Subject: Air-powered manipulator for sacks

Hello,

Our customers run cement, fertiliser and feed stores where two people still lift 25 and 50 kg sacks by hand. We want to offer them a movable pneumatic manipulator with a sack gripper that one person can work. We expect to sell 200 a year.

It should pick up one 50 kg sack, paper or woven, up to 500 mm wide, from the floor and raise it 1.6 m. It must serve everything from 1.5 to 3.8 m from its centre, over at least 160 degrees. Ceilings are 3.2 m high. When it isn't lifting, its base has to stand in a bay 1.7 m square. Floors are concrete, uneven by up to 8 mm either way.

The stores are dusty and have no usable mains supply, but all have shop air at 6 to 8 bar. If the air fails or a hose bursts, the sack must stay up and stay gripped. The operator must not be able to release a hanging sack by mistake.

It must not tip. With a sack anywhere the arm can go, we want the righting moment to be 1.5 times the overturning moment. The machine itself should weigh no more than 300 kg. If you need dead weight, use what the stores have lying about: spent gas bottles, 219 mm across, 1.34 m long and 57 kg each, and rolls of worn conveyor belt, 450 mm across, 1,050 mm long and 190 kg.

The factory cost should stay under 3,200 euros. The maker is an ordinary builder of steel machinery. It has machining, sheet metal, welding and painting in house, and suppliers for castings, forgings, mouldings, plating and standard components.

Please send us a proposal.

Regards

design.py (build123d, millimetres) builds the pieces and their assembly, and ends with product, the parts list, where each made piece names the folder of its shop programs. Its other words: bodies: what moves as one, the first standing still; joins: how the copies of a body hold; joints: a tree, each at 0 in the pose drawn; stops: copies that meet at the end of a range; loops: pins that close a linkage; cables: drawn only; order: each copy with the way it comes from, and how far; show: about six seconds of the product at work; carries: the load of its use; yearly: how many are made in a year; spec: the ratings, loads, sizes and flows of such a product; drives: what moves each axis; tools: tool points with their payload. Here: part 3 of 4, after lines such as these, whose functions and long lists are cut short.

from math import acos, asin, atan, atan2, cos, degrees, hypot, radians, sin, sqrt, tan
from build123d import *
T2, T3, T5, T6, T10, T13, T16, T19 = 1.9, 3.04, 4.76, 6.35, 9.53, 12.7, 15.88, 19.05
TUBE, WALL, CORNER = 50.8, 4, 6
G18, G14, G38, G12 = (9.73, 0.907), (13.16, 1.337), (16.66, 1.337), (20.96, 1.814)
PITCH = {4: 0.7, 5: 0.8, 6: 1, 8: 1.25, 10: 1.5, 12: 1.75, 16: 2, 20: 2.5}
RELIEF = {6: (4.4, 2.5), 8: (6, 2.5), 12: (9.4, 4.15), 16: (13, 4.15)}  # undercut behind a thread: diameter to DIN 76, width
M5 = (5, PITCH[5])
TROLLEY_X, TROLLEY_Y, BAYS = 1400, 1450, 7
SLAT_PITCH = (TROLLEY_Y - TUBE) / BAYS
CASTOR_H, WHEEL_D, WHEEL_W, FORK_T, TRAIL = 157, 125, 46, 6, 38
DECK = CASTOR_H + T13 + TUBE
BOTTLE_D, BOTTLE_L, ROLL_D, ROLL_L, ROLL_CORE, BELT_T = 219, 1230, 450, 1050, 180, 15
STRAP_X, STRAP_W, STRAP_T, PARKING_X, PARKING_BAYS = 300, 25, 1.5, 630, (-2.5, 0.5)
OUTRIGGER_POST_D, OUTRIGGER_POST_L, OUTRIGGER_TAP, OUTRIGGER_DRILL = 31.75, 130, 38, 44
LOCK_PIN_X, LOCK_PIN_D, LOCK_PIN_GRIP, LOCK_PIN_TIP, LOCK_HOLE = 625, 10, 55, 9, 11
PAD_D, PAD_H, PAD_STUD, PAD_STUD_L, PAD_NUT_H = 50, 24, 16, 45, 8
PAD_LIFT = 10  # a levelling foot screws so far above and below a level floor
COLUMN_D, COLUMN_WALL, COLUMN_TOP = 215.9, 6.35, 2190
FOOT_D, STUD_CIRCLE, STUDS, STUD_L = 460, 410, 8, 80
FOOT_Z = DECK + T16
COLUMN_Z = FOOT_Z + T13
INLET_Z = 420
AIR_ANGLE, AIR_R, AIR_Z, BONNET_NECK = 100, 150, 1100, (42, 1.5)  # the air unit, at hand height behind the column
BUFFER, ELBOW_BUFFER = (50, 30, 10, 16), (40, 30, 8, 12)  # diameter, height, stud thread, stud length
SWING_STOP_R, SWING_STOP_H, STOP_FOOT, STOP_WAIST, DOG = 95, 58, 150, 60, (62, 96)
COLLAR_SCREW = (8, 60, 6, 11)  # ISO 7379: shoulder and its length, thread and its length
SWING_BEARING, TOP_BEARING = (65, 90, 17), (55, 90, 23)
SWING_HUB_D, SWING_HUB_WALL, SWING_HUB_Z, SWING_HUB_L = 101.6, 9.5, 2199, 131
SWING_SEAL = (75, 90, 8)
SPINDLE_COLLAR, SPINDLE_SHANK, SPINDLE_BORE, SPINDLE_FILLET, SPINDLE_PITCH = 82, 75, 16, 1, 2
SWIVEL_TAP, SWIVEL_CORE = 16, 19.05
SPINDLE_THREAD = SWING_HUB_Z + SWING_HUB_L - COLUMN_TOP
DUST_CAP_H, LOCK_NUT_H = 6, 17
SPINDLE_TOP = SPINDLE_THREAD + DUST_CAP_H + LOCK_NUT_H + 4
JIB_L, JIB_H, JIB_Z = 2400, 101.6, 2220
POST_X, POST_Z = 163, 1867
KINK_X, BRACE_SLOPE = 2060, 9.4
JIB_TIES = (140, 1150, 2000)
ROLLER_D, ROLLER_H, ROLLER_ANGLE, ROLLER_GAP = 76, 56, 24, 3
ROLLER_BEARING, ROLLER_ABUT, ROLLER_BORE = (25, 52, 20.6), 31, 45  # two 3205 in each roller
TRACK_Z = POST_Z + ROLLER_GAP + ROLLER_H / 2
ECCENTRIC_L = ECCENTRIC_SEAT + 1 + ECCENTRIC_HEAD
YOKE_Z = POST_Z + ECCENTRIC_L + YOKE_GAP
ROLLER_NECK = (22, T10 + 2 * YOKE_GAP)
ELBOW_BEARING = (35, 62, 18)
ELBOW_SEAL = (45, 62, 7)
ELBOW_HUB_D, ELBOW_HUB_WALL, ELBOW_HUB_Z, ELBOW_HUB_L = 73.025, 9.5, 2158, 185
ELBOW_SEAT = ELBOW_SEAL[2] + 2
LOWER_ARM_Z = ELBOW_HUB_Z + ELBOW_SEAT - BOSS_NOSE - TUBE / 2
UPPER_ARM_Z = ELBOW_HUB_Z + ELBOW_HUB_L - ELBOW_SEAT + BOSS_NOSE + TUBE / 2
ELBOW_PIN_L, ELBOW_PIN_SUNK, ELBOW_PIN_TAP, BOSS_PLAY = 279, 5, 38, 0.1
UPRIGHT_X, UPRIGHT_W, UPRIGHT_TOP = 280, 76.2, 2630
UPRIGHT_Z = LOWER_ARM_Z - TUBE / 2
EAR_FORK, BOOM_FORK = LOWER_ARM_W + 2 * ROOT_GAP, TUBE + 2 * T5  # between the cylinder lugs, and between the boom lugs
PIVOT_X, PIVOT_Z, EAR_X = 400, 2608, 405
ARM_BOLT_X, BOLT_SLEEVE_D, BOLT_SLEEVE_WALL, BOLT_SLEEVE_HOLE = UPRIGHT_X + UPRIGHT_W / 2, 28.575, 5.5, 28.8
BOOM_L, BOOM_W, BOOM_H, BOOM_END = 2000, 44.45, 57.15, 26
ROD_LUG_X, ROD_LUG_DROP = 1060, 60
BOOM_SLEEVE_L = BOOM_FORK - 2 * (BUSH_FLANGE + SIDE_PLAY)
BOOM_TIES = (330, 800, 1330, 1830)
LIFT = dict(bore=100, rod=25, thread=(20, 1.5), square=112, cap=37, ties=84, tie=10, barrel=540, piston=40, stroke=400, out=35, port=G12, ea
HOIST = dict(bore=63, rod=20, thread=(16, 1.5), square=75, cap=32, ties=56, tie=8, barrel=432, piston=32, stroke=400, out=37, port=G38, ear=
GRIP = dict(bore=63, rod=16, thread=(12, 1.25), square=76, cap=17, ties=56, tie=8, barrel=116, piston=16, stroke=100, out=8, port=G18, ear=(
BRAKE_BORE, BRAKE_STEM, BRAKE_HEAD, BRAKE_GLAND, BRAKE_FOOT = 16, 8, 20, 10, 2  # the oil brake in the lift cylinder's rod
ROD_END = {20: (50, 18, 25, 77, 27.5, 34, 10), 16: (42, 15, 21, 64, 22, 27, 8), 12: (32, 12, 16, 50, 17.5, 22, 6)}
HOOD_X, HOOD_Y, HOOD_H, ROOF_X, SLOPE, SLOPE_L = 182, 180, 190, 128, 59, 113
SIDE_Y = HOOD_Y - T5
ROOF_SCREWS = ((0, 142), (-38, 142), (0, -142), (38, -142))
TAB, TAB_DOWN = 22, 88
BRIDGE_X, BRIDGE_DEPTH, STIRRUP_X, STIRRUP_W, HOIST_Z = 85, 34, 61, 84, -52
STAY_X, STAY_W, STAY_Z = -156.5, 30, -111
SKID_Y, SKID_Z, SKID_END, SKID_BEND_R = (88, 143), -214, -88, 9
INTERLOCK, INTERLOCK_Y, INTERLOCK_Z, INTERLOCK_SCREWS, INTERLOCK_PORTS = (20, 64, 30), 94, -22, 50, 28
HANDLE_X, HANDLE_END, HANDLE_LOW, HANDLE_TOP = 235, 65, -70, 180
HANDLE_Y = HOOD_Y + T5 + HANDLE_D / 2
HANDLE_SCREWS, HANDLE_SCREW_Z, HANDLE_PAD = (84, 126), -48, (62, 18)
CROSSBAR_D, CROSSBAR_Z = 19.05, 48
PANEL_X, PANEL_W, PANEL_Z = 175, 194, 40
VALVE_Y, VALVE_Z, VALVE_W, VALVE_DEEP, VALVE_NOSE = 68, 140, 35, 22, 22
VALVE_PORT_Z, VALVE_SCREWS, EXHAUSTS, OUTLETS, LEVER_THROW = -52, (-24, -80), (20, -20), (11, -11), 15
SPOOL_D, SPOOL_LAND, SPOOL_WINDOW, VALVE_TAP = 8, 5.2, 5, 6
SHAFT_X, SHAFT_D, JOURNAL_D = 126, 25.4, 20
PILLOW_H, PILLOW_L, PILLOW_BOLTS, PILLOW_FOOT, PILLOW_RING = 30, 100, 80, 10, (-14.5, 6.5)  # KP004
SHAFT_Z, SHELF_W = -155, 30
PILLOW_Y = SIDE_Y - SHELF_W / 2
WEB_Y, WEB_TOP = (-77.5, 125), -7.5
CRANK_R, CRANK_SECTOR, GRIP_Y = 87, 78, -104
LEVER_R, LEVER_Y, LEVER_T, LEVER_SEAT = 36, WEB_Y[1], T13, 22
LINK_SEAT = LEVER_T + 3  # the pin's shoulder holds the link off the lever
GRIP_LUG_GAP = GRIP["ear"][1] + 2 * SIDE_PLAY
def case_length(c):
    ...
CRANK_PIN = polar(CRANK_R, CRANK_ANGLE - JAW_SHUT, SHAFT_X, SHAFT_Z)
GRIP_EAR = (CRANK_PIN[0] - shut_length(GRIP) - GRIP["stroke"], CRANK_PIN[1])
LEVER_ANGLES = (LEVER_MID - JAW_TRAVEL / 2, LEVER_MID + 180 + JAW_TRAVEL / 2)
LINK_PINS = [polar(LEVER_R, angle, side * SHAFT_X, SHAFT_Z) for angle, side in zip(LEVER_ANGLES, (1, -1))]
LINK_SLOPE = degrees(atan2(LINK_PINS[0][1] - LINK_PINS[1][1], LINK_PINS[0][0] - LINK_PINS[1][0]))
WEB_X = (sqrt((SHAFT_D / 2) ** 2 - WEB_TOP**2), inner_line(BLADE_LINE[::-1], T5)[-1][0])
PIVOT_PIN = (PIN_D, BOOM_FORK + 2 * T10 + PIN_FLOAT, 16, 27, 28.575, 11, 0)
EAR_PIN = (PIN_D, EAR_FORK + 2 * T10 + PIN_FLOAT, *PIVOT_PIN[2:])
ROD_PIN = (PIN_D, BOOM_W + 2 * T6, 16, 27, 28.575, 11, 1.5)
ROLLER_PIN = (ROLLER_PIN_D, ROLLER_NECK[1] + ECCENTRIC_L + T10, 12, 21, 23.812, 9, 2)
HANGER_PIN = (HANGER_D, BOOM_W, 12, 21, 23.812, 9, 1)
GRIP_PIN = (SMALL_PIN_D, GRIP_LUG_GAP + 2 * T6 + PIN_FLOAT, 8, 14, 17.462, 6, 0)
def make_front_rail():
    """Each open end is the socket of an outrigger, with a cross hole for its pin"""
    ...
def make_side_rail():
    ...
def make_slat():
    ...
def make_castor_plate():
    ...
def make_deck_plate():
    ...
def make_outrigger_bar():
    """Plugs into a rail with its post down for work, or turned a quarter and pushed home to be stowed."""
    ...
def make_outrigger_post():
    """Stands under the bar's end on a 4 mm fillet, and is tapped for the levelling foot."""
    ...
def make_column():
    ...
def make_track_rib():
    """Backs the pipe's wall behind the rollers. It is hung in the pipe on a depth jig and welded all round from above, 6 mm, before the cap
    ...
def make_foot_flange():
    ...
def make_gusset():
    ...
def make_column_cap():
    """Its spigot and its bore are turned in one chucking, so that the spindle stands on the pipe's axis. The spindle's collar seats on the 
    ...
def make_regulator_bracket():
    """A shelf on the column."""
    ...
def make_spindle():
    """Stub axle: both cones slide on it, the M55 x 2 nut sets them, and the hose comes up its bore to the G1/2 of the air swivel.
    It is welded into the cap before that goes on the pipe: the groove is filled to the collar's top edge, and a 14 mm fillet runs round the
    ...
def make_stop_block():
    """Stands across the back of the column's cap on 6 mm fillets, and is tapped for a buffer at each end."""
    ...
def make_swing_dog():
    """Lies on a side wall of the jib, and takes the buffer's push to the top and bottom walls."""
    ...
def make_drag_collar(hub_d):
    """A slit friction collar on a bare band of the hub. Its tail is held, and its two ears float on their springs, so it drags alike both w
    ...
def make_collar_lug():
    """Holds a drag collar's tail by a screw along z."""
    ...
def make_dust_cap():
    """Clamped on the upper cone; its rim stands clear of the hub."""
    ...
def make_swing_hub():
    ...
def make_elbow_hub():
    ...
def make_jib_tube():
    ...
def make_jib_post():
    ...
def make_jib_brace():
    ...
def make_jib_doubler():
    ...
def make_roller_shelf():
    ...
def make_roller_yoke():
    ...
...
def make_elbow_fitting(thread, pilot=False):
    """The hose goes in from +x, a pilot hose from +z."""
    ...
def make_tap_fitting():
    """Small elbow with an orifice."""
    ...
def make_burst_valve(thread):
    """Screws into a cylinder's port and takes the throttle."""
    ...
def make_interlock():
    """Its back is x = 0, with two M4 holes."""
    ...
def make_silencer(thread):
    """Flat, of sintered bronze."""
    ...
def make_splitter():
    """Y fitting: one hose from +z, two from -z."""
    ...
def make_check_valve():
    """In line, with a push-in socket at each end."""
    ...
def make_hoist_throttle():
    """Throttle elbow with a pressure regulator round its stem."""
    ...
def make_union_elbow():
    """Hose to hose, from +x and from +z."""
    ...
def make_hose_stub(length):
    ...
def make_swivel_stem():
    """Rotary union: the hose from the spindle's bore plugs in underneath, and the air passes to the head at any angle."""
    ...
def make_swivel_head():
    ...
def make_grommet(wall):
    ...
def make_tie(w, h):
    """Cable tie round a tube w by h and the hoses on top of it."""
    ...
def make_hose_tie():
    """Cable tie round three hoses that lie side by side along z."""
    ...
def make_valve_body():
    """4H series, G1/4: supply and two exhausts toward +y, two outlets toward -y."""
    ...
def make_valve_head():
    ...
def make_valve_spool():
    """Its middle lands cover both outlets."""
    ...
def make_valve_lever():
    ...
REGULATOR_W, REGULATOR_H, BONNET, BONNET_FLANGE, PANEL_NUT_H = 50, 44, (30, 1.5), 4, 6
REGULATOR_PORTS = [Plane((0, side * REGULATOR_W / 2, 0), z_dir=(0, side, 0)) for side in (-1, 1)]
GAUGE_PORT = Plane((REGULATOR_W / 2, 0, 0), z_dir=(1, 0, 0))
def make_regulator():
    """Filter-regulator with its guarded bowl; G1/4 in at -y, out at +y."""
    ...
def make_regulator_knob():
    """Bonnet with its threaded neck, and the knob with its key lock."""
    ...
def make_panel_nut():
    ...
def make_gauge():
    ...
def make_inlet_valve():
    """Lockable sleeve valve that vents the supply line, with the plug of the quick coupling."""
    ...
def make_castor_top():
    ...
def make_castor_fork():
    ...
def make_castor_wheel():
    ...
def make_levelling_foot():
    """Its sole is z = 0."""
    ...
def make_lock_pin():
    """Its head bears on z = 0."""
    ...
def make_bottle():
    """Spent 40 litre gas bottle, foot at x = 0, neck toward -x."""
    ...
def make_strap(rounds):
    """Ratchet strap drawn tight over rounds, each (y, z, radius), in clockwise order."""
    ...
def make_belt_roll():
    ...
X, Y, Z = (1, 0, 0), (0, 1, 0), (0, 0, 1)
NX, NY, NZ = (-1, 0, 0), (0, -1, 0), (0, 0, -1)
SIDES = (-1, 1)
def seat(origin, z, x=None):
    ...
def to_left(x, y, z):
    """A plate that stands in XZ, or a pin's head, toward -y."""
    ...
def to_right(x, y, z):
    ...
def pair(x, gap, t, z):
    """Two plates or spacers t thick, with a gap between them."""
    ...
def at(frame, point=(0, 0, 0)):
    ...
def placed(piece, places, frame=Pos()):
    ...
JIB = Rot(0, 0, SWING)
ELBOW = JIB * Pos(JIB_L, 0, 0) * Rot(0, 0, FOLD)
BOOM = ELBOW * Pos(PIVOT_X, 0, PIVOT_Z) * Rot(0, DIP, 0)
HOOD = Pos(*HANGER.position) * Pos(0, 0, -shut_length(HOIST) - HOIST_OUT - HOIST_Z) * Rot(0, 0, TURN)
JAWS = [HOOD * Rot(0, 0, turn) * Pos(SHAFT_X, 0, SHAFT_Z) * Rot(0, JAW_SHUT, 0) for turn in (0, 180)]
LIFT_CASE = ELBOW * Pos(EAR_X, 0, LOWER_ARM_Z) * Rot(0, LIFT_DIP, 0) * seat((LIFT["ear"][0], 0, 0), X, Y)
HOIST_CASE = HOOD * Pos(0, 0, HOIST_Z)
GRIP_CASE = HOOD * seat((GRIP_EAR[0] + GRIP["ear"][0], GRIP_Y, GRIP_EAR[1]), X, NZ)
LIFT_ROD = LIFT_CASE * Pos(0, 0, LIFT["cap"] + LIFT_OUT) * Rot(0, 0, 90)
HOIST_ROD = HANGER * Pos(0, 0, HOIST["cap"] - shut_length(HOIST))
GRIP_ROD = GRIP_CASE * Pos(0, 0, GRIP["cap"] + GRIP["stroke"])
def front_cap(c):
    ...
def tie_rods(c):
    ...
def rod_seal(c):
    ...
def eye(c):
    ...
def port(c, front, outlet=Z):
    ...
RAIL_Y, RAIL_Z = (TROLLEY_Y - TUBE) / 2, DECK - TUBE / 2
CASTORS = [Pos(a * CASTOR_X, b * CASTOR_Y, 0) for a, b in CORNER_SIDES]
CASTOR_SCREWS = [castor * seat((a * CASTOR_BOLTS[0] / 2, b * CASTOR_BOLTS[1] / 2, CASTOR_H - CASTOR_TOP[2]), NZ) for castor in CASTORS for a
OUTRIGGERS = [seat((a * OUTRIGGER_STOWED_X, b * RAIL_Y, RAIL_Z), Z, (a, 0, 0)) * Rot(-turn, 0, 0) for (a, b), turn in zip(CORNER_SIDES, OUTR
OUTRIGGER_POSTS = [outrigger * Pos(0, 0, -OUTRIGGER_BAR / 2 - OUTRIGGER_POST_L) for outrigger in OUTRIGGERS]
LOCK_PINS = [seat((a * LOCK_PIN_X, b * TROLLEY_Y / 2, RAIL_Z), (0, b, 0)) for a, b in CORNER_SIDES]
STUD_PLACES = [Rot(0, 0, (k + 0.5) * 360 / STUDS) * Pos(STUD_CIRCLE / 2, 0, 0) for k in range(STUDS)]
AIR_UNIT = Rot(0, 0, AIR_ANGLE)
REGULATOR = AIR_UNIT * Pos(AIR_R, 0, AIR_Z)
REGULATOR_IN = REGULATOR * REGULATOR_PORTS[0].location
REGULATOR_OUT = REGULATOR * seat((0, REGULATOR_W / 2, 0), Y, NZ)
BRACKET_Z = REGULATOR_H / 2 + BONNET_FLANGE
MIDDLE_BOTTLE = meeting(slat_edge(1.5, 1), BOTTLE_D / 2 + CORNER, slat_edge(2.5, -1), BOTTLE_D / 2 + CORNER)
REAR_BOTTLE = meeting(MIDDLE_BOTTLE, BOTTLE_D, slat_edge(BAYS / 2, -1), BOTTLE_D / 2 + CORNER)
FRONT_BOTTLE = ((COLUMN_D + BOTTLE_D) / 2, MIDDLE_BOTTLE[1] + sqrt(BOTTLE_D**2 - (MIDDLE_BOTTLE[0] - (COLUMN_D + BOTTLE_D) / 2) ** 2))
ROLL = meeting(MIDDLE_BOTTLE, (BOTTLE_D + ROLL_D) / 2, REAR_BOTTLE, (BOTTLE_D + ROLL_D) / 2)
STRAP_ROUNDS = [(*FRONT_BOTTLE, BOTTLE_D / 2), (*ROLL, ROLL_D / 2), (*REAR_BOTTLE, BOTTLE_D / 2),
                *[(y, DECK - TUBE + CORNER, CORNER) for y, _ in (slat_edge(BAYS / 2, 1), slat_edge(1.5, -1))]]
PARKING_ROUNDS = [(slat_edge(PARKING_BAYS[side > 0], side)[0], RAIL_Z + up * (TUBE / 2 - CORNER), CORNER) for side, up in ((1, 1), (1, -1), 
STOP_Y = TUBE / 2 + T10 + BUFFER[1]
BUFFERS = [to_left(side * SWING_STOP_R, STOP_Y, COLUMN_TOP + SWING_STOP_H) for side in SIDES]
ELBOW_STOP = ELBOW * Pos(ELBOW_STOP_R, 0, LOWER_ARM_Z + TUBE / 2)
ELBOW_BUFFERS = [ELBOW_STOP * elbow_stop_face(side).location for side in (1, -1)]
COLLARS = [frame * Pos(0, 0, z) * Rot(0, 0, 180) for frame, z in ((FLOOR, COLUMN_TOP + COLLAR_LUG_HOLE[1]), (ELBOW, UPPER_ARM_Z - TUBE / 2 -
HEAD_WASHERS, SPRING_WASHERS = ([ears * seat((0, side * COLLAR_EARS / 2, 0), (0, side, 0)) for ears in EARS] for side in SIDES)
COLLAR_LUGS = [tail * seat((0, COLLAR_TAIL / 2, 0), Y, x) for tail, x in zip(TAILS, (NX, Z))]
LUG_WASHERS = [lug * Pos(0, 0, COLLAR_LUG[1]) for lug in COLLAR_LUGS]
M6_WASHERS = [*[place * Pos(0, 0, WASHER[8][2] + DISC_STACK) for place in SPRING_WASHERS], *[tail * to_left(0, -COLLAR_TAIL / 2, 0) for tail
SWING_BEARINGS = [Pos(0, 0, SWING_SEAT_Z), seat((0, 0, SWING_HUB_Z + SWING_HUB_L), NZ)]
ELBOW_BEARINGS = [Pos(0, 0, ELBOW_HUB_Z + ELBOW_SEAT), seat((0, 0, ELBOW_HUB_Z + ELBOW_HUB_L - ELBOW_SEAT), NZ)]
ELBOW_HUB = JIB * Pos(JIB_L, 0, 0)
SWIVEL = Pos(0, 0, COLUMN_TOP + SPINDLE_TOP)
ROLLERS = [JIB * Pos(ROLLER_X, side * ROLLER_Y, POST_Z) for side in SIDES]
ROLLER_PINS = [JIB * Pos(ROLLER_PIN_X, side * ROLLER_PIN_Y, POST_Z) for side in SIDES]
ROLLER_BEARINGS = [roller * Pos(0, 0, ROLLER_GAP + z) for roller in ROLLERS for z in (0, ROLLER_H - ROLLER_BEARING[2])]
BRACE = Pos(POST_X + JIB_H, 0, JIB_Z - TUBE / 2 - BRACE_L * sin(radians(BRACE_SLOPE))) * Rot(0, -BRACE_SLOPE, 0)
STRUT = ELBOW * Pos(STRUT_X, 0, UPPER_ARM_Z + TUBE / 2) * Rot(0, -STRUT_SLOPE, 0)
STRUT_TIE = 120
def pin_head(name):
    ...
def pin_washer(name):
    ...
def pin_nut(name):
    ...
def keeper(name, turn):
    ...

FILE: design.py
ARM_BOLT_WASHER = ELBOW * to_right(ARM_BOLT_X, EAR_FORK / 2 + T10, LOWER_ARM_Z)
ROLLER_WASHERS = [roller * seat((0, 0, -T10), NZ) for roller in ROLLER_PINS]
M16_WASHERS = [ARM_BOLT_WASHER, *map(pin_washer, ("pivot", "ear", "rod"))]
M12_WASHERS = [*ROLLER_WASHERS, pin_washer("hanger")]
PILLOWS = [Pos(a * SHAFT_X, b * PILLOW_Y, SHAFT_Z) for a in (1, -1) for b in SIDES]
PILLOW_SCREWS = [pillow * seat((a * PILLOW_BOLTS / 2, 0, PILLOW_H - PILLOW_FOOT), NZ) for pillow in PILLOWS for a in SIDES]
PILLOW_RINGS = [pillow * seat((0, side * PILLOW_RING[0], 0), (0, side, 0), (-side, 0, 0)) for pillow, side in zip(PILLOWS, SIDES * 2)]
SHELVES = [Rot(0, 0, turn) * Pos(SHAFT_X, (-1 if turn else 1) * side * PILLOW_Y, SHAFT_Z + PILLOW_H) for turn in (0, 180) for side in SIDES]
TABS = [slope_plane(a).location * Pos(TAB_DOWN, b * (SIDE_Y - TAB / 2), 0) for a in (1, -1) for b in SIDES]
LINK_STUDS = [to_left(x, LEVER_Y + LEVER_T, z) for x, z in LINK_PINS]
VALVES = [HOOD * Pos(PANEL_X, side * VALVE_Y, VALVE_Z) for side in SIDES]  # lift, grip
SPOOLS = [valve * Pos(-VALVE_DEEP / 2, 0, 0) for valve in VALVES]


def valve_port(k, side, z, outlet=NX):
    return VALVES[k] * seat((-VALVE_DEEP / 2, side * VALVE_W / 2, VALVE_PORT_Z + z), (0, side, 0), outlet)


UNION_Z, CHECK_GAP = 194, 6
UNION = HOOD * Pos(PANEL_X - VALVE_DEEP / 2, VALVE_W / 2 + ELBOW_RISE - VALVE_Y, UNION_Z) * Rot(0, 0, -28) * seat((0, 0, 0), NX, NZ)
CHECK = UNION * Pos(0, 0, ELBOW_RISE + CHECK_GAP + CHECK_L / 2)
FEED_STUB_L = UNION_Z - VALVE_Z - VALVE_PORT_Z - ELBOW_REACH - ELBOW_RISE + 2 * SOCKET
LIFT_FEED, GRIP_FEED = valve_port(0, 1, 0, Z), valve_port(1, 1, 0)
LIFT_OUTLET, GRIP_OUTLETS = valve_port(0, -1, OUTLETS[1]), [valve_port(1, -1, z) for z in OUTLETS]
GRIP_PORTS = [GRIP_CASE * port(GRIP, False, (1, 0, 1)), GRIP_CASE * port(GRIP, True, X)]
INTERLOCK_AT = HOOD * Pos(T5 - BRIDGE_X, INTERLOCK_Y, INTERLOCK_Z)
HOIST_PORT = HOIST_CASE * port(HOIST, True, (-1, 0, 0.5)) * Pos(0, 0, BURST_H)
HOIST_TAP = HOIST_CASE * seat((-HOIST["square"] / 2, 0, case_length(HOIST) - HOIST["cap"] / 2), NX, NZ)
LIFT_PORT = LIFT_CASE * port(LIFT, False, X) * Pos(0, 0, BURST_H)
SUPPLY_SPLIT = HOOD * Pos(-66, 95, 312) * Rot(0, 0, 150) * Rot(0, 15, 0)
LIFT_SPLIT = HOOD * Pos(12, 96, 366) * Rot(0, 0, 55) * Rot(180, 0, 0)
BUNDLE = HOOD * Pos(-8, 90, 228) * Rot(0, 0, 150) * Rot(0, 22, 0)

if __name__ == "__main__":
    assembly = Compound(children=[
        # Trolley
        *placed(make_front_rail(), [Rot(0, 0, a) * Pos(0, -RAIL_Y, RAIL_Z) for a in (0, 180)]),  # Front rail
        *placed(make_side_rail(), [Rot(0, 0, a) * Pos(0, (TUBE - TROLLEY_X) / 2, RAIL_Z) for a in (-90, 90)]),  # Side rail
        *placed(make_slat(), [Pos(0, (k - BAYS / 2) * SLAT_PITCH, RAIL_Z) for k in range(1, BAYS)]),  # Slat
        *placed(make_castor_plate(), [castor * Pos(0, 0, CASTOR_H) for castor in CASTORS]),  # Castor plate
        Pos(0, 0, DECK) * make_deck_plate(),  # Deck plate-1
        *placed(make_castor_top(), CASTORS),  # Castor top
        *placed(make_castor_fork(), CASTORS),  # Castor fork
        *placed(make_castor_wheel(), [castor * seat((0, -TRAIL, WHEEL_D / 2), X) for castor in CASTORS]),  # Castor wheel
        *placed(make_washer(10), CASTOR_SCREWS),  # Castor washer
        *placed(make_bolt(10, 20), [place * Pos(0, 0, WASHER[10][2]) for place in CASTOR_SCREWS]),  # Castor bolt
        *placed(make_outrigger_bar(), OUTRIGGERS),  # Outrigger bar
        *placed(make_outrigger_post(), OUTRIGGER_POSTS),  # Outrigger post
        *placed(make_levelling_foot(), [outrigger * Pos(0, 0, PAD_LIFT - RAIL_Z) for outrigger in OUTRIGGERS]),  # Levelling foot
        *placed(make_nut(PAD_STUD, PAD_NUT_H), [post * Pos(0, 0, -PAD_NUT_H) for post in OUTRIGGER_POSTS]),  # Foot jam nut
        *placed(make_lock_pin(), LOCK_PINS),  # Outrigger pin
        *placed(make_bottle(), [Pos(640, *REAR_BOTTLE), Pos(640, *MIDDLE_BOTTLE), Pos(690, *FRONT_BOTTLE)]),  # Ballast bottle
        seat((-ROLL_L / 2, *ROLL), X, (0, REAR_BOTTLE[0] - ROLL[0], REAR_BOTTLE[1] - ROLL[1])) * make_belt_roll(),  # Ballast roll-1
        *placed(make_strap(STRAP_ROUNDS), [Pos(side * STRAP_X, 0, 0) for side in SIDES]),  # Ballast strap
        Pos(PARKING_X, 0, 0) * make_strap(PARKING_ROUNDS),  # Parking strap-1
        # Column
        *placed(make_stud(), [place * Pos(0, 0, DECK + STUD_L) for place in STUD_PLACES]),  # Stud
        *placed(make_washer(16), [place * Pos(0, 0, COLUMN_Z) for place in STUD_PLACES]),  # Foot washer
        *placed(make_nut(16), [place * Pos(0, 0, COLUMN_Z + WASHER[16][2]) for place in STUD_PLACES]),  # Foot nut
        Pos(0, 0, FOOT_Z) * make_foot_flange(),  # Foot flange-1
        Pos(0, 0, COLUMN_Z) * make_column(),  # Column-1
        Pos(0, 0, TRACK_Z - T10) * make_track_rib(),  # Track rib-1
        *placed(make_gusset(), [Rot(0, 0, 45 + 90 * k) * to_left(COLUMN_D / 2, T10 / 2, COLUMN_Z) for k in range(4)]),  # Gusset
        Pos(0, 0, COLUMN_TOP - T19) * make_column_cap(),  # Column cap-1
        Pos(0, 0, COLUMN_TOP) * make_spindle(),  # Spindle-1
        to_left(0, STOP_Y + T19, COLUMN_TOP) * make_stop_block(),  # Stop block-1
        *placed(make_buffer(*BUFFER), BUFFERS),  # Buffer
        AIR_UNIT * Pos(0, 0, AIR_Z + BRACKET_Z) * make_regulator_bracket(),  # Regulator bracket-1
        REGULATOR * make_regulator(),  # Regulator-1
        REGULATOR * Pos(0, 0, REGULATOR_H / 2) * make_regulator_knob(),  # Regulator knob-1
        REGULATOR * Pos(0, 0, BRACKET_Z + T5) * make_panel_nut(),  # Panel nut-1
        REGULATOR * GAUGE_PORT.location * make_gauge(),  # Gauge-1
        REGULATOR_IN * make_inlet_valve(),  # Inlet valve-1
        seat((0, -COLUMN_D / 2, INLET_Z), NY) * make_grommet(COLUMN_WALL + 1),  # Column grommet-1
        SWING_BEARINGS[0] * make_cone(*SWING_BEARING),  # Swing cone-1
        SWING_BEARINGS[1] * make_cone(*TOP_BEARING),  # Top cone-1
        Pos(0, 0, COLUMN_TOP + SPINDLE_THREAD) * make_dust_cap(),  # Dust cap-1
        Pos(0, 0, COLUMN_TOP + SPINDLE_THREAD + DUST_CAP_H) * make_bearing_nut(),  # Bearing nut-1
        SWIVEL * make_swivel_stem(),  # Swivel stem-1
        # Drag brakes of the swing and the elbow
        COLLARS[0] * make_drag_collar(SWING_HUB_D),  # Swing collar-1
        COLLARS[1] * make_drag_collar(ELBOW_HUB_D),  # Elbow collar-1
        *placed(make_collar_lug(), COLLAR_LUGS),  # Collar lug
        *placed(make_washer(6), LUG_WASHERS),  # Lug washer
        *placed(make_cap_screw(6, 45), [place * Pos(0, 0, WASHER[6][2]) for place in LUG_WASHERS]),  # Tail screw
        *placed(make_washer(8), HEAD_WASHERS + SPRING_WASHERS),  # Collar washer
        *placed(make_shoulder_screw(), [place * Pos(0, 0, WASHER[8][2]) for place in HEAD_WASHERS]),  # Collar screw
        *placed(make_disc_springs(), [place * Pos(0, 0, WASHER[8][2]) for place in SPRING_WASHERS]),  # Disc spring stack
        *placed(make_washer(6), M6_WASHERS),  # Washer M6
        *placed(make_lock_nut(6), [place * Pos(0, 0, WASHER[6][2]) for place in M6_WASHERS]),  # Lock nut M6
        # Jib
        JIB * SWIVEL * make_swivel_head(),  # Swivel head-1
        JIB * Pos(0, 0, SWING_HUB_Z) * Rot(0, 0, 90) * make_swing_hub(),  # Swing hub-1
        SWING_BEARINGS[0] * make_cup(*SWING_BEARING),  # Swing cup-1
        SWING_BEARINGS[1] * make_cup(*TOP_BEARING),  # Top cup-1
        Pos(0, 0, SWING_HUB_Z) * make_lip_seal(*SWING_SEAL),  # Swing seal-1
        JIB * Pos(0, 0, JIB_Z + JIB_H / 2) * make_jib_tube(),  # Jib tube-1
        JIB * Pos(POST_X + JIB_H / 2, 0, POST_Z) * Rot(0, -90, 0) * make_jib_post(),  # Jib post-1
        JIB * BRACE * make_jib_brace(),  # Jib brace-1
        JIB * Pos(KINK_X, 0, JIB_Z - TUBE / 2) * make_jib_doubler(),  # Jib doubler-1
        *placed(make_swing_dog(), pair(SWING_STOP_R, TUBE, T10, JIB_Z + JIB_H / 2), JIB),  # Swing dog
        JIB * Pos(0, 0, POST_Z - T10) * make_roller_shelf(),  # Roller shelf-1
        JIB * Pos(0, 0, YOKE_Z) * make_roller_yoke(),  # Roller yoke-1
        *placed(make_roller(), [roller * Pos(0, 0, ROLLER_GAP) for roller in ROLLERS]),  # Roller
        *placed(make_ball_inner(), ROLLER_BEARINGS),  # Roller inner ring
        *placed(make_ball_outer(), ROLLER_BEARINGS),  # Roller outer ring
        *placed(make_roller_spacer(), [roller * Pos(0, 0, ROLLER_GAP + ROLLER_BEARING[2]) for roller in ROLLERS]),  # Roller spacer
        *placed(make_roller_washer(), ROLLERS),  # Roller washer
        *placed(make_eccentric(), [roller * Rot(0, 0, 90 + side * (ROLLER_ANGLE - 90)) for roller, side in zip(ROLLERS, SIDES)]),  # Eccentric
        *placed(make_roller_pin(), [place * Pos(0, 0, ECCENTRIC_L + ROLLER_NECK[1]) for place in ROLLER_PINS]),  # Roller pin
        *placed(make_tie(TUBE, JIB_H), [Pos(x, 0, JIB_Z + JIB_H / 2) for x in JIB_TIES], JIB),  # Jib tie
        ELBOW_HUB * Pos(0, 0, ELBOW_HUB_Z) * make_elbow_hub(),  # Elbow hub-1
        *placed(make_cup(*ELBOW_BEARING), ELBOW_BEARINGS, ELBOW_HUB),  # Elbow cup
        *placed(make_lip_seal(*ELBOW_SEAL), [Pos(0, 0, ELBOW_HUB_Z), seat((0, 0, ELBOW_HUB_Z + ELBOW_HUB_L), NZ)], ELBOW_HUB),  # Elbow seal
        *placed(make_grease_nipple(), [JIB * seat((-SWING_HUB_D / 2, 0, SWING_HUB_Z + SWING_HUB_L / 2), NX), ELBOW_HUB * seat((0, ELBOW_HUB_D / 2, ELBOW_HUB_Z + ELBOW_HUB_L / 2), Y)]),  # Grease nipple
        # Elbow frame
        *placed(make_cone(*ELBOW_BEARING), ELBOW_BEARINGS, ELBOW),  # Elbow cone
        ELBOW * Pos(0, 0, ELBOW_HUB_Z + ELBOW_SEAT + ELBOW_BEARING[2]) * make_elbow_spacer(),  # Elbow spacer-1
        *placed(make_arm_boss(), [Pos(0, 0, UPRIGHT_Z), seat((0, 0, UPPER_ARM_Z + TUBE / 2), NZ)], ELBOW),  # Arm boss
        ELBOW * Pos(0, 0, UPPER_ARM_Z) * make_elbow_arm(),  # Elbow arm-1
        ELBOW * Pos(0, 0, LOWER_ARM_Z) * make_lower_arm(),  # Lower arm-1
        ELBOW * Pos(0, 0, UPPER_ARM_Z + TUBE / 2 - ELBOW_PIN_SUNK - ELBOW_PIN_L) * make_elbow_pin(),  # Elbow pin-1
        ELBOW * Pos(0, 0, UPRIGHT_Z - T6) * make_pin_washer(),  # Pin washer-1
        ELBOW * seat((0, 0, UPRIGHT_Z - T6), NZ) * make_cap_screw(20, 45),  # Pin screw-1
        ELBOW * Pos(ARM_BOLT_X, 0, UPRIGHT_Z) * Rot(0, -90, 0) * make_upright(),  # Upright-1
        ELBOW * Pos(ARM_BOLT_X, 0, UPRIGHT_TOP) * make_upright_cap(),  # Upright cap-1
        ELBOW * to_left(ARM_BOLT_X, EAR_FORK / 2, LOWER_ARM_Z) * make_bolt_sleeve(),  # Bolt sleeve-1
        STRUT * make_strut(),  # Strut-1
        ELBOW_STOP * make_elbow_stop(),  # Elbow stop-1
        *placed(make_buffer(*ELBOW_BUFFER), ELBOW_BUFFERS),  # Elbow buffer
        *placed(make_lug_packer(), pair(PIVOT_X, TUBE, T5, PIVOT_Z), ELBOW),  # Lug packer
        *placed(make_boom_lug(), pair(PIVOT_X, BOOM_FORK, T10, PIVOT_Z), ELBOW),  # Boom lug
        *placed(make_cylinder_lug(), pair(EAR_X, EAR_FORK, T10, LOWER_ARM_Z), ELBOW),  # Cylinder lug
        ELBOW * to_left(ARM_BOLT_X, -EAR_FORK / 2 - T10, LOWER_ARM_Z) * make_bolt(16, 110),  # Arm bolt-1
        pin_head("pivot") * make_pivot_pin(),  # Pivot pin-1
        pin_head("ear") * make_ear_pin(),  # Ear pin-1
        *placed(make_ear_spacer(), [to_left(EAR_X, EAR_FORK / 2, LOWER_ARM_Z), to_right(EAR_X, -EAR_FORK / 2, LOWER_ARM_Z)], ELBOW),  # Ear spacer
        *placed(make_pin_keeper(), [keeper("pivot", 180), keeper("ear", 180), keeper("stay", 0)]),  # Pin keeper
        *placed(make_washer(16), M16_WASHERS),  # Washer M16
        *placed(make_lock_nut(16), [place * Pos(0, 0, WASHER[16][2]) for place in M16_WASHERS]),  # Lock nut M16
        STRUT * Pos(STRUT_TIE, 0, 0) * make_tie(TUBE, TUBE),  # Strut tie-1
        # Boom
        BOOM * make_boom(),  # Boom-1
        BOOM * to_left(0, BOOM_SLEEVE_L / 2, 0) * make_boom_sleeve(),  # Boom sleeve-1
        *placed(make_pivot_bush(), [to_right(0, -BOOM_SLEEVE_L / 2, 0), to_left(0, BOOM_SLEEVE_L / 2, 0)], BOOM),  # Pivot bush
        *placed(make_rod_lug(), pair(ROD_LUG_X, BOOM_W, T6, -ROD_LUG_DROP), BOOM),  # Rod lug
        pin_head("rod") * make_rod_pin(),  # Rod pin-1
        *placed(make_rod_spacer(), [to_right(ROD_LUG_X, -BOOM_W / 2, -ROD_LUG_DROP), to_left(ROD_LUG_X, BOOM_W / 2, -ROD_LUG_DROP)], BOOM),  # Rod spacer
        pin_head("hanger") * make_hanger_pin(),  # Hanger pin-1
        *placed(make_hanger_spacer(), [to_right(BOOM_L, WALL - BOOM_W / 2, 0), to_left(BOOM_L, BOOM_W / 2 - WALL, 0)], BOOM),  # Hanger spacer
        *placed(make_washer(12), M12_WASHERS),  # Washer M12
        *placed(make_lock_nut(12), [place * Pos(0, 0, WASHER[12][2]) for place in M12_WASHERS]),  # Lock nut M12
        *placed(make_tie(BOOM_W, BOOM_H), [Pos(x, 0, 0) for x in BOOM_TIES], BOOM),  # Boom tie
        # Lift cylinder
        LIFT_CASE * cylinder_cap(LIFT, False),  # Lift rear cap-1
        LIFT_CASE * front_cap(LIFT) * cylinder_cap(LIFT, True),  # Lift front cap-1
        LIFT_CASE * Pos(0, 0, LIFT["cap"]) * make_barrel(LIFT),  # Lift barrel-1
        *placed(make_tie_rod(LIFT), tie_rods(LIFT), LIFT_CASE),  # Lift tie rod
        LIFT_CASE * rod_seal(LIFT) * make_rod_seal(LIFT),  # Lift rod seal-1
        LIFT_CASE * make_brake_plunger(LIFT),  # Lift plunger-1
        LIFT_ROD * make_piston_rod(LIFT),  # Lift piston rod-1
        LIFT_ROD * Pos(0, 0, LIFT["piston"] * 0.3) * make_piston_seal(LIFT),  # Lift piston seal-1
        LIFT_ROD * Pos(0, 0, rod_length(LIFT)) * make_nut(20, ROD_END[20][6]),  # Lift jam nut-1
        LIFT_ROD * eye(LIFT) * make_rod_end(20),  # Lift rod end-1
        LIFT_ROD * eye(LIFT) * Rot(90, 0, 0) * make_rod_ball(20),  # Lift ball-1
        LIFT_CASE * port(LIFT, False) * make_burst_valve(G12),  # Lift burst valve-1
        LIFT_PORT * make_elbow_fitting(G12),  # Lift throttle-1
        LIFT_CASE * port(LIFT, True) * make_silencer(G12),  # Lift silencer-1
        # Hoist cylinder
        HOIST_CASE * cylinder_cap(HOIST, False),  # Hoist rear cap-1
        HOIST_CASE * front_cap(HOIST) * cylinder_cap(HOIST, True),  # Hoist front cap-1
        HOIST_CASE * Pos(0, 0, HOIST["cap"]) * make_barrel(HOIST),  # Hoist barrel-1
        *placed(make_tie_rod(HOIST), tie_rods(HOIST), HOIST_CASE),  # Hoist tie rod
        HOIST_CASE * rod_seal(HOIST) * make_rod_seal(HOIST),  # Hoist rod seal-1
        HOIST_ROD * make_piston_rod(HOIST),  # Hoist piston rod-1
        HOIST_ROD * Pos(0, 0, HOIST["piston"] * 0.3) * make_piston_seal(HOIST),  # Hoist piston seal-1
        HOIST_ROD * Pos(0, 0, rod_length(HOIST)) * make_nut(16, ROD_END[16][6]),  # Hoist jam nut-1
        HOIST_ROD * eye(HOIST) * make_rod_end(16),  # Hoist rod end-1
        HOIST_ROD * eye(HOIST) * Rot(90, 0, 0) * make_rod_ball(16),  # Hoist ball-1
        HOIST_CASE * port(HOIST, True) * make_burst_valve(G38),  # Hoist burst valve-1
        HOIST_PORT * make_hoist_throttle(),  # Hoist throttle-1
        HOIST_TAP * make_tap_fitting(),  # Hoist tap-1
        HOIST_CASE * port(HOIST, False) * make_silencer(G38),  # Hoist silencer-1
        *placed(make_cap_screw(8, 20), [seat((a * HOIST["ties"] / 2, b * HOIST["ties"] / 2, -T5), NZ) for a in SIDES for b in SIDES], HOIST_CASE),  # Hoist screw
        # Hood
        HOOD * Pos(0, HOOD_Y, 0) * make_right_side(),  # Right side-1
        HOOD * Pos(0, -HOOD_Y, 0) * make_left_side(),  # Left side-1
        HOOD * make_bridge(),  # Bridge-1
        HOOD * make_stirrup(),  # Stirrup-1
        HOOD * Pos(STAY_X, 0, STAY_Z) * make_stay(),  # Stay-1
        HOOD * Pos(0, sum(SKID_Y) / 2, 0) * make_skid(),  # Skid-1

        *placed(make_stay_lug(), pair(GRIP_EAR[0], GRIP_LUG_GAP, T6, GRIP_EAR[1]), HOOD * Pos(0, GRIP_Y, 0)),  # Stay lug
        *placed(make_cover_tab(), [tab * Pos(0, 0, -T2 - T5) for tab in TABS], HOOD),  # Cover tab
        HOOD * make_cover(),  # Cover-1
        *placed(make_pan_screw(8), [*[Pos(x, y, 0) for x, y in ROOF_SCREWS], *TABS], HOOD),  # Cover screw
        HOOD * make_handle(),  # Handle-1
        HOOD * Pos(HANDLE_X, 0, CROSSBAR_Z) * Rot(0, 0, 90) * make_crossbar(),  # Crossbar-1
        *placed(make_handle_tab(), pair(0, 2 * HOOD_Y, T5, 0), HOOD),  # Handle tab
        *placed(make_handle_pad(), pair(0, 2 * (SIDE_Y - T6), T6, 0), HOOD),  # Handle pad
        *placed(make_tube_plug(), [seat((HANDLE_END, side * HANDLE_Y, HANDLE_LOW), NX) for side in SIDES], HOOD),  # Tube plug
        *placed(make_bolt(6, 16), [seat((x, side * (HOOD_Y + T5), HANDLE_SCREW_Z), (0, side, 0), X) for side in SIDES for x in HANDLE_SCREWS], HOOD),  # Handle bolt
        HOOD * make_valve_panel(),  # Valve panel-1
        *placed(make_pillow_block(), PILLOWS, HOOD),  # Pillow block
        *placed(make_bearing_shelf(), SHELVES, HOOD),  # Bearing shelf
        *placed(make_cap_screw(8, 20), PILLOW_SCREWS, HOOD),  # Pillow screw
        # Jaws
        *placed(make_pillow_ring(), PILLOW_RINGS, HOOD),  # Pillow ring
        *placed(make_set_screw(), [inner * SET_SCREW.location for inner in PILLOW_RINGS], HOOD),  # Set screw
        *placed(make_jaw_shaft(), [jaw * Rot(90, 0, 0) for jaw in JAWS]),  # Jaw shaft
        *placed(make_jaw_web(), [jaw * Pos(WEB_X[0], WEB_Y[0], WEB_TOP - T6) for jaw in JAWS]),  # Jaw web
        *placed(make_jaw_blade(), JAWS),  # Jaw blade
        JAWS[0] * to_left(0, WEB_Y[0], 0) * make_jaw_crank(),  # Jaw crank-1
        *placed(make_link_lever(), [to_left(side * SHAFT_X, LEVER_Y + LEVER_T, SHAFT_Z) * Rot(0, 0, angle) for side, angle in zip((1, -1), LEVER_ANGLES)], HOOD),  # Link lever
        *placed(make_link_pin(), LINK_STUDS, HOOD),  # Link pin
        *placed(make_link_bush(), [stud * Pos(0, 0, LINK_SEAT + 0.2) for stud in LINK_STUDS], HOOD),  # Link bush
        *placed(make_e_clip(), [stud * Pos(0, 0, CLIP_GROOVE[0] + 0.1) * Rot(0, 0, 180) for stud in LINK_STUDS], HOOD),  # Link clip
        HOOD * LINK_STUDS[1] * Pos(0, 0, LINK_SEAT + 0.4) * Rot(0, 0, LINK_SLOPE) * make_cross_link(),  # Cross link-1
        *placed(make_grip_pin(), [pin_head("stay"), pin_head("crank")]),  # Grip pin
        *placed(make_washer(8), [pin_washer("stay"), pin_washer("crank")]),  # Washer M8
        *placed(make_lock_nut(8), [pin_nut("stay"), pin_nut("crank")]),  # Lock nut M8
        HOOD * to_left(CRANK_PIN[0], WEB_Y[0] - T10, CRANK_PIN[1]) * make_crank_spacer(),  # Crank spacer-1
        # Grip cylinder
        GRIP_CASE * cylinder_cap(GRIP, False),  # Grip rear cap-1
        GRIP_CASE * front_cap(GRIP) * cylinder_cap(GRIP, True),  # Grip front cap-1
        GRIP_CASE * Pos(0, 0, GRIP["cap"]) * make_barrel(GRIP),  # Grip barrel-1
        *placed(make_tie_rod(GRIP), tie_rods(GRIP), GRIP_CASE),  # Grip tie rod
        GRIP_CASE * rod_seal(GRIP) * make_rod_seal(GRIP),  # Grip rod seal-1
        GRIP_ROD * make_piston_rod(GRIP),  # Grip piston rod-1
        GRIP_ROD * Pos(0, 0, GRIP["piston"] * 0.3) * make_piston_seal(GRIP),  # Grip piston seal-1
        GRIP_ROD * Pos(0, 0, rod_length(GRIP)) * make_nut(12, ROD_END[12][6]),  # Grip jam nut-1
        GRIP_ROD * eye(GRIP) * make_rod_end(12),  # Grip rod end-1
        GRIP_ROD * eye(GRIP) * Rot(90, 0, 0) * make_rod_ball(12),  # Grip ball-1
        GRIP_PORTS[0] * make_elbow_fitting(G18, pilot=True),  # Grip check valve-1
        GRIP_PORTS[1] * make_elbow_fitting(G18, pilot=True),  # Grip tee-1
        # Controls
        VALVES[0] * make_valve_body(),  # Lift valve-1
        VALVES[0] * make_valve_head(),  # Lift valve head-1
        VALVES[0] * make_valve_lever(),  # Lift lever-1
        SPOOLS[0] * make_valve_spool(),  # Lift spool-1
        VALVES[1] * make_valve_body(),  # Grip valve-1
        VALVES[1] * make_valve_head(),  # Grip valve head-1
        VALVES[1] * make_valve_lever(),  # Grip lever-1
        SPOOLS[1] * make_valve_spool(),  # Grip spool-1
        *placed(make_cap_screw(4, 8), [valve * seat((T3, 0, z), X) for valve in VALVES for z in VALVE_SCREWS]),  # Valve screw
        *placed(make_silencer(G18), [valve_port(k, 1, z) for k in (0, 1) for z in EXHAUSTS]),  # Valve silencer
        valve_port(0, -1, OUTLETS[0]) * make_silencer(G14),  # Port plug-1
        *placed(make_elbow_fitting(G14), [LIFT_FEED, GRIP_FEED, *GRIP_OUTLETS, LIFT_OUTLET, REGULATOR_OUT]),  # Elbow fitting
        INTERLOCK_AT * make_interlock(),  # Interlock valve-1
        *placed(make_cap_screw(4, 10), [seat((-T5, side * INTERLOCK_SCREWS / 2, 0), NX) for side in SIDES], INTERLOCK_AT),  # Interlock screw
        CHECK * make_check_valve(),  # Check valve-1
        UNION * make_union_elbow(),  # Union elbow-1
        UNION * Pos(0, 0, ELBOW_RISE - SOCKET) * make_hose_stub(CHECK_GAP + 2 * SOCKET),  # Check hose-1
        UNION * seat((ELBOW_RISE - SOCKET, 0, 0), X) * make_hose_stub(FEED_STUB_L),  # Feed hose-1
        *placed(make_splitter(), [SUPPLY_SPLIT, LIFT_SPLIT]),  # Y fitting
        BUNDLE * make_hose_tie(),  # Hose tie-1
    ])


# ================================================================ Product
RED, DARK_RED, BLACK, ZINC = "#d8302f paint", "#8c1f1f paint", "black paint", "zinc steel"
ORANGE, BLUE = "#f2703a plastic", "#1e56d0 plastic"
S235, S355, C45 = "mild steel S235", "structural steel S355", "steel C45"
BAR, TOP_BAR, HOIST_BAR, RELEASE_BAR = 7, 8.5, 4, 1.4  # working pressure, at which the regulator is locked, its highest setting with the lock open, the hoist regulator's, and the interlock's
BOTTLE_G, ROLL_G = 57000, 190000


def made(names, material, finish):
    return {name: {"folder": name.lower().replace(" ", "_"), "material": material, "finish": finish} for name in names.split(", ")}


def bought(name, finish, material, grams, *threads, **more):
    return {"bought": name, "finish": finish, "material": material, "grams": grams, **({"threads": list(threads)} if threads else {}), **more}


def thread(male, size, place, length):
    """A thread that runs from a place's origin along its -z."""
    return {"male": male, "d": size[0], "pitch": size[1], "from": at(place), "to": at(place, (0, 0, -length))}


def stub(size):
    return thread(True, size, Pos(), FITTING_THREAD)


def buffer(sizes, rating):
    d, height, stud, length = sizes
    grams = round(0.0012 * 3.1416 / 4 * d**2 * height + 0.012 * d**2)
    return bought(f"polyurethane stop buffer {d} x {height}, 92 Shore A, M{stud} stud, {rating}", "#c8302a rubber", "TPU", grams, thread(True, (stud, PITCH[stud]), Pos(), length))


def brake_thread(male, c):
    return thread(male, (BRAKE_STEM, PITCH[BRAKE_STEM]), Pos(0, 0, 0.3 * c["cap"]), 0.3 * c["cap"] - BRAKE_FOOT)


def air_cylinder(prefix, c, name, grams):
    d = c["thread"][0]
    end = f"rod end SI {d} to ISO 12240-4, M{d} x {c['thread'][1]} female"
    ties = [thread(False, (c["tie"], PITCH[c["tie"]]), Pos(a * c["ties"] / 2, b * c["ties"] / 2, c["cap"]), c["cap"]) for a in SIDES for b in SIDES]
    inlet = thread(False, c["port"], port(c, False), 12)
    taps = [thread(False, c["tap"], seat((c["square"] / 2, 0, c["cap"] / 2), X), TAP_THREAD + 2)] if "tap" in c else []
    brake = [brake_thread(False, c)] if "brake" in c else []
    return {
        f"{prefix} rear cap": bought(name, "black paint", "aluminium A380", grams[0], inlet, *ties, *brake),
        f"{prefix} front cap": bought(name, "black paint", "aluminium A380", grams[1], inlet, *taps),
        f"{prefix} barrel": bought(name, "#e4e4e2 paint", "aluminium 6063-T6", grams[2]),
        f"{prefix} tie rod": bought(name, ZINC, C45, grams[3], thread(True, (c["tie"], PITCH[c["tie"]]), Pos(0, 0, -c["cap"] - c["barrel"]), 10)),
        f"{prefix} piston rod": bought(name, "chrome", C45, grams[4], thread(True, c["thread"], Pos(0, 0, rod_length(c) + thread_length(c)), thread_length(c))),
        f"{prefix} piston seal": bought(name, "black rubber", "rubber NBR", grams[5]),
        f"{prefix} rod seal": bought(name, "green rubber", "TPU", 3),
        f"{prefix} jam nut": {"bought": f"ISO4035 M{d}x{c['thread'][1]}"},
        f"{prefix} rod end": bought(end, ZINC, C45, grams[6], thread(False, c["thread"], seat((0, 0, -ROD_END[d][3]), NZ), 1.7 * d)),
        f"{prefix} ball": bought(end, "chrome", "bearing steel 100Cr6", grams[7])}


def hand_valve(prefix, name):
    ports = [(1, 0, G14), *[(1, z, G18) for z in EXHAUSTS], *[(-1, z, G14) for z in OUTLETS]]
    threads = [thread(False, size, seat((-VALVE_DEEP / 2, side * VALVE_W / 2, VALVE_PORT_Z + z), (0, side, 0)), 10) for side, z, size in ports]
    threads += [thread(False, (4, PITCH[4]), seat((0, 0, z), X), VALVE_TAP) for z in VALVE_SCREWS]
    return {f"{prefix} valve": bought(name, "aluminium", "aluminium 6061-T6", 130, *threads),
            f"{prefix} valve head": bought(name, "black plastic", "PA6-GF30", 40),
            f"{prefix} spool": bought(name, "aluminium", "aluminium 6061-T6", 7),
            f"{prefix} lever": bought(name, "black plastic", "PA6-GF30", 20)}


CASTOR = "heavy-duty swivel castor 125 x 46 mm, cast nylon wheel, total brake, 750 kg"
PREPARATION = "filter-regulator G1/4, 0.5 to 8.5 bar, with gauge and key lock in the knob"
ROTARY = "rotary air union G1/2, push-in 10 mm, 10 bar"
LIFT_CYLINDER = "air cylinder 100 x 400 with coaxial oil brake, 100 mm/s outward up to 5 kN, stop tube and rear ear, cushioned, 10 bar"
TRACK_BEARING = "double-row angular contact ball bearing 3205-2RS, 25 x 52 x 20.6, 14.3 kN static"
PILLOW = "pillow block bearing KP004, 20 mm, with set screws"
PIECES = {
    **made("Front rail, Side rail, Slat, Castor plate, Deck plate, Outrigger bar, Outrigger post", S235, BLACK),
    **made("Track rib, Foot flange, Gusset, Regulator bracket, Stop block, Collar lug, Swing dog, Jib tube, Jib post, Jib brace, Jib doubler, Roller shelf, Roller yoke", S235, RED),
    **made("Upright, Upright cap, Bolt sleeve, Elbow arm, Lower arm, Elbow stop, Strut, Lug packer, Boom lug, Cylinder lug, Pin keeper, Boom, Boom sleeve, Rod lug", S235, RED),
    **made("Column, Column cap, Swing hub, Elbow hub, Arm boss", S355, RED),
    **made("Spindle, Elbow pin", S355, "steel"),
    **made("Right side, Left side, Bridge, Stirrup, Stay, Stay lug, Bearing shelf, Cover tab, Cover, Handle, Crossbar, Handle tab, Handle pad, Valve panel", S235, DARK_RED),
    **made("Jaw web, Jaw crank, Cross link", S235, DARK_RED),
    **made("Jaw shaft, Jaw blade, Link lever, Skid", S355, DARK_RED),
    **made("Roller, Eccentric, Roller pin, Pivot pin, Ear pin, Rod pin, Hanger pin, Grip pin, Link pin", C45, ZINC),
    **made("Roller spacer, Roller washer, Ear spacer, Rod spacer, Hanger spacer, Crank spacer", "free-cutting steel 11SMnPb30", ZINC),
    **made("Elbow spacer", S235, "steel"),
    **made("Dust cap, Pin washer", "free-cutting steel 11SMnPb30", "blackened steel"),
    **made("Pivot bush, Link bush", "phosphor bronze", "bronze"),
    **made("Swing collar, Elbow collar", "phenolic laminate", "#7a3524 plastic"),
    "Castor top": bought(CASTOR, ZINC, S235, 700),
    "Castor fork": bought(CASTOR, ZINC, S235, 1250),
    "Castor wheel": bought(CASTOR, "#efe8d8 plastic", "PA6", 540),
    "Castor washer": {"bought": "ISO7089 M10"},
    "Castor bolt": {"bought": "ISO4017 M10x20"},
    "Levelling foot": bought(f"swivel levelling foot M{PAD_STUD} x {PAD_STUD_L}, steel pad {PAD_D} mm, 15 kN", "blackened steel", C45, 250,
                             thread(True, (PAD_STUD, PITCH[PAD_STUD]), Pos(0, 0, PAD_H + PAD_STUD_L), PAD_STUD_L)),
    "Foot jam nut": {"bought": f"ISO4035 M{PAD_STUD}", "finish": "blackened steel"},
    "Outrigger pin": bought(f"ball-lock pin {LOCK_PIN_D} x {LOCK_PIN_GRIP}, self-locking, with release button", "blackened steel", "alloy steel 42CrMo4", 75),
    # The counterweight is scrap that the user lashes to the deck; without it the machine tips. Sacks are lifted only with the four outriggers set,
    # and then anywhere in reach, though with three bottles the margin of 1.5 against tipping ends about 4.1 m straight ahead. The castors alone carry the empty arm in any pose; the trolley is moved with the arm folded and strapped.
    "Ballast bottle": bought("spent gas bottle 40 l, 219 mm", "#8d7a6c paint", "alloy steel 42CrMo4", BOTTLE_G),
    "Ballast roll": bought("roll of conveyor belt, 1050 mm wide", "#3a3634 rubber", "rubber NR", ROLL_G),
    "Ballast strap": bought("ratchet lashing strap, polyester webbing 25 mm, 800 daN", "#3a3634 plastic", "fabric", 450),
    "Parking strap": bought("ratchet lashing strap 1.5 m with hooks, polyester webbing 25 mm, 800 daN", "#3a3634 plastic", "fabric", 340),
    "Regulator": bought(PREPARATION, "aluminium", "aluminium A380", 380, *[thread(False, G14, face.location, 10) for face in REGULATOR_PORTS],
                        thread(False, BONNET, Pos(0, 0, REGULATOR_H / 2), FITTING_THREAD), thread(False, G18, GAUGE_PORT.location, 10)),
    "Regulator knob": bought(PREPARATION, "black plastic", "acetal (POM)", 65, stub(BONNET), thread(True, BONNET_NECK, Pos(0, 0, 18), 18 - BONNET_FLANGE)),
    "Panel nut": bought("panel nut M42 x 1.5", "black plastic", "acetal (POM)", 6, thread(False, BONNET_NECK, Pos(0, 0, PANEL_NUT_H), PANEL_NUT_H)),
    "Gauge": bought(PREPARATION, "white plastic", "ABS", 60, stub(G18)),
    "Inlet valve": bought("lockable venting sleeve valve G1/4 with quick coupling plug", "#b02a30 paint", "aluminium 6061-T6", 90, stub(G14)),
    "Stud": {"bought": f"ROD M16x{STUD_L}"},
    "Foot washer": {"bought": "ISO7089 M16"},
    "Foot nut": {"bought": "ISO4032 M16"},
    "Column grommet": bought("rubber grommet 17 x 22 x 7", "black rubber", "rubber NBR", 3),
    "Swing cone": bought("tapered roller bearing 32913, 65 x 90 x 17", "steel", "bearing steel 100Cr6", 210),
    "Swing cup": bought("tapered roller bearing 32913, 65 x 90 x 17", "steel", "bearing steel 100Cr6", 110),
    "Top cone": bought("tapered roller bearing 32011 X, 55 x 90 x 23", "steel", "bearing steel 100Cr6", 380),
    "Top cup": bought("tapered roller bearing 32011 X, 55 x 90 x 23", "steel", "bearing steel 100Cr6", 180),
    "Swing seal": bought("lip seal 75 x 90 x 8", "black rubber", "rubber NBR", 24),
    "Bearing nut": bought("self-locking bearing nut GUK M55 x 2", "blackened steel", C45, 200, thread(False, (TOP_BEARING[0], SPINDLE_PITCH), Pos(0, 0, LOCK_NUT_H), LOCK_NUT_H)),
    # The loaded arm, 2,400 kg m2 about the column, brings 13 J at 0.5 m/s and 52 J at 1 m/s: a swing buffer gives 4 or 7.5 mm, with 6.4 or 13 kN.
    # A pull of 200 N at the elbow puts 5 kN, or 2.6 MPa, on it. An elbow buffer takes 12 J at 0.5 m/s, and 4.1 kN from 200 N at the handle.
    "Buffer": buffer(BUFFER, "15 kN and 68 J at 9 mm"),
    "Elbow buffer": buffer(ELBOW_BUFFER, "9 kN and 40 J at 9 mm"),
    "Collar screw": bought("shoulder screw ISO 7379 8 x 60, M6", "blackened steel", "alloy steel 42CrMo4", 30,
                           thread(True, (6, PITCH[6]), Pos(0, 0, -COLLAR_SCREW[1] - RELIEF[6][1]), COLLAR_SCREW[3] - RELIEF[6][1])),
    "Collar washer": {"bought": "ISO7089 M8"},
    "Disc spring stack": bought("22 disc springs DIN 2093 A16 in series, 27.5 mm free", "blackened steel", "spring steel", 23),
    "Tail screw": {"bought": "ISO4762 M6x45"},
    "Lug washer": {"bought": "ISO7089 M6"},
    "Swivel stem": bought(ROTARY, "chrome", "brass C360", 80, thread(True, G12, Pos(), 12)),
    "Swivel head": bought(ROTARY, "chrome", "brass C360", 90),
    "Roller inner ring": bought(TRACK_BEARING, "steel", "bearing steel 100Cr6", 55),
    "Roller outer ring": bought(TRACK_BEARING, "steel", "bearing steel 100Cr6", 125),
    "Elbow cone": bought("tapered roller bearing 32007 X, 35 x 62 x 18", "steel", "bearing steel 100Cr6", 150),
    "Elbow cup": bought("tapered roller bearing 32007 X, 35 x 62 x 18", "steel", "bearing steel 100Cr6", 75),
    "Elbow seal": bought("lip seal 45 x 62 x 7", "black rubber", "rubber NBR", 15),
    "Grease nipple": bought("grease nipple DIN 71412 A M6", ZINC, C45, 3, thread(True, (6, PITCH[6]), Pos(), 5)),
    "Pin screw": {"bought": "ISO4762 M20x45", "finish": "blackened steel"},
    "Arm bolt": {"bought": "ISO4017 M16x110"},
    **{f"Washer M{d}": {"bought": f"ISO7089 M{d}"} for d in (6, 8, 12, 16)},
    **{f"Lock nut M{d}": {"bought": f"ISO7040 M{d}"} for d in (6, 8, 12, 16)},
    "Jib tie": bought("cable tie 4.8 x 370", "white plastic", "PA6", 3),
    "Strut tie": bought("cable tie 4.8 x 250", "white plastic", "PA6", 2),
    "Boom tie": bought("cable tie 4.8 x 300", "white plastic", "PA6", 2),
    **air_cylinder("Lift", LIFT, LIFT_CYLINDER, (1250, 1050, 1450, 360, 2300, 25, 330, 70)),
    "Lift plunger": bought(LIFT_CYLINDER, "chrome", C45, 210, brake_thread(True, LIFT)),
    **air_cylinder("Hoist", HOIST, "air cylinder SC63 x 400 with M5 gauge port, cushioned, 10 bar", (400, 420, 730, 190, 1500, 12, 190, 40)),
    **air_cylinder("Grip", GRIP, "compact air cylinder 63 x 100 with rear ear, 10 bar", (290, 235, 190, 58, 365, 7, 100, 20)),
    "Lift burst valve": bought("hose-burst valve G1/2, shuts at 400 l/min", "chrome", "brass C360", 60, stub(G12), thread(False, G12, Pos(0, 0, BURST_H), FITTING_THREAD + 2)),
    "Hoist burst valve": bought("hose-burst valve G3/8, shuts at 400 l/min", "chrome", "brass C360", 40, stub(G38), thread(False, G38, Pos(0, 0, BURST_H), FITTING_THREAD + 2)),
    "Lift throttle": bought("one-way throttle elbow G1/2, meter-in, push-in 10 mm", "black plastic", "PBT-GF30", 70, stub(G12)),
    "Hoist throttle": bought(f"one-way throttle elbow G3/8, meter-in, with non-relieving pressure regulator fixed at {HOIST_BAR} bar and free return flow, push-in 10 mm", "black plastic", "PBT-GF30", 70, stub(G38)),
    "Hoist tap": bought("push-in elbow M5, 4 mm, with 0.5 mm orifice", "black plastic", "PBT-GF30", 4, thread(True, M5, Pos(), TAP_THREAD)),
    "Grip check valve": bought("pilot-operated check valve G1/8 with bleed button, push-in 10 mm, pilot 4 mm", "black plastic", "PBT-GF30", 40, stub(G18)),
    "Grip tee": bought("push-in tee G1/8, 10 mm with a 4 mm branch", "black plastic", "PBT-GF30", 24, stub(G18)),
    "Lift silencer": bought("flat throttling silencer G1/2", "brass", "sintered bronze", 25, stub(G12)),
    "Hoist silencer": bought("flat throttling silencer G3/8", "brass", "sintered bronze", 16, stub(G38)),
    "Valve silencer": bought("flat throttling silencer G1/8", "brass", "sintered bronze", 6, stub(G18)),
    "Port plug": bought("hexagon plug G1/4", "brass", "brass C360", 14, stub(G14)),
    "Hoist screw": {"bought": "ISO4762 M8x20"},
    "Cover screw": {"bought": "ISO7045 M5x8"},
    "Tube plug": bought("ribbed tube plug 22 mm", "#8c1f1f plastic", "LDPE", 3),
    "Handle bolt": {"bought": "ISO4017 M6x16", "finish": DARK_RED},
    "Pillow block": bought(PILLOW, "black paint", "zinc", 130),
    "Pillow ring": bought(PILLOW, "blackened steel", "bearing steel 100Cr6", 55, thread(False, (5, PITCH[5]), SET_SCREW.location * Pos(0, 0, -1), 4)),
    "Set screw": {"bought": "ISO4026 M5x5"},
    "Pillow screw": {"bought": "ISO4762 M8x20"},
    "Link clip": {"bought": "DIN6799 9"},
    **hand_valve("Lift", "hand lever valve 4H230C-08S, 5/3 closed centre, spring centred, G1/4, 10 bar"),
    **hand_valve("Grip", "hand lever valve 5/3 closed centre, detent at shut, spring return from open, G1/4, 10 bar"),
    "Valve screw": {"bought": "ISO4762 M4x8"},
    "Elbow fitting": bought("push-in elbow G1/4, 10 mm", "black plastic", "PBT-GF30", 25, stub(G14)),
    "Interlock valve": bought(f"pressure-operated 2/2 valve with bypass check, normally open, set to {RELEASE_BAR} bar, push-in 10 mm, pilot 4 mm", "aluminium", "aluminium 6061-T6", 110,
                              *[thread(False, (4, PITCH[4]), seat((0, side * INTERLOCK_SCREWS / 2, 0), NX), 8) for side in SIDES]),
    "Interlock screw": {"bought": "ISO4762 M4x10"},
    "Check valve": bought("in-line check valve, push-in 10 mm, 10 bar", "chrome", "brass C360", 80),
    "Union elbow": bought("push-in union elbow 10 mm", "black plastic", "PBT-GF30", 15),
    "Check hose": bought("polyurethane hose 10 x 6.5", ORANGE, "TPU", 2),
    "Feed hose": bought("polyurethane hose 10 x 6.5", ORANGE, "TPU", 5),
    "Y fitting": bought("push-in Y fitting 10 mm", "black plastic", "PBT-GF30", 20),
    "Hose tie": bought("cable tie 3.6 x 100", "white plastic", "PA6", 1),
}
PIECES["Deck plate"]["threads"] = [thread(False, (16, PITCH[16]), place * Pos(0, 0, T16), T16) for place in STUD_PLACES]
PIECES["Outrigger post"]["threads"] = [thread(False, (PAD_STUD, PITCH[PAD_STUD]), Pos(0, 0, OUTRIGGER_TAP), OUTRIGGER_TAP)]
PIECES["Spindle"]["threads"] = [thread(True, (TOP_BEARING[0], SPINDLE_PITCH), Pos(0, 0, SPINDLE_TOP), SPINDLE_TOP - SPINDLE_THREAD - 1), thread(False, G12, Pos(0, 0, SPINDLE_TOP), SWIVEL_TAP)]
for pin_name, (_, grip, size, length, _, _, short) in {"Roller pin": ROLLER_PIN, "Pivot pin": PIVOT_PIN, "Ear pin": EAR_PIN, "Rod pin": ROD_PIN, "Hanger pin": HANGER_PIN, "Grip pin": GRIP_PIN}.items():
    PIECES[pin_name]["threads"] = [thread(True, (size, PITCH[size]), Pos(0, 0, short - grip - RELIEF[size][1]), length + short - RELIEF[size][1])]


def one(names):
    """'Boom, Rod lug 1 2' gives Boom-1, Rod lug-1, Rod lug-2."""
    copies = []
    for item in names.split(", "):
        words = item.split()
        numbers = [word for word in words if word.isdigit()]
        copies += [f"{' '.join(words[:len(words) - len(numbers)])}-{n}" for n in numbers or [1]]
    return copies


def every(name, count):
    return [f"{name}-{n + 1}" for n in range(count)]


def case_of(prefix):
    return one(f"{prefix} rear cap, {prefix} front cap, {prefix} barrel, {prefix} tie rod 1 2 3 4, {prefix} rod seal")


def piston_of(prefix):
    return one(f"{prefix} piston rod, {prefix} piston seal")


def rod_of(prefix):
    return piston_of(prefix) + one(f"{prefix} jam nut, {prefix} rod end")


CORNERS = ("front left", "front right", "rear left", "rear right")
BODIES = {
    "trolley": one("Deck plate, Column"),
    **{f"{corner} castor": [f"Castor fork-{n + 1}"] for n, corner in enumerate(CORNERS)},
    **{f"{corner} wheel": [f"Castor wheel-{n + 1}"] for n, corner in enumerate(CORNERS)},
    **{f"{corner} {body}": [f"{name}-{n + 1}" for name in names] for n, corner in enumerate(CORNERS) for body, names in
       {"outrigger": ["Outrigger bar", "Outrigger post"], "foot": ["Levelling foot"], "jam nut": ["Foot jam nut"], "pin": ["Outrigger pin"]}.items()},
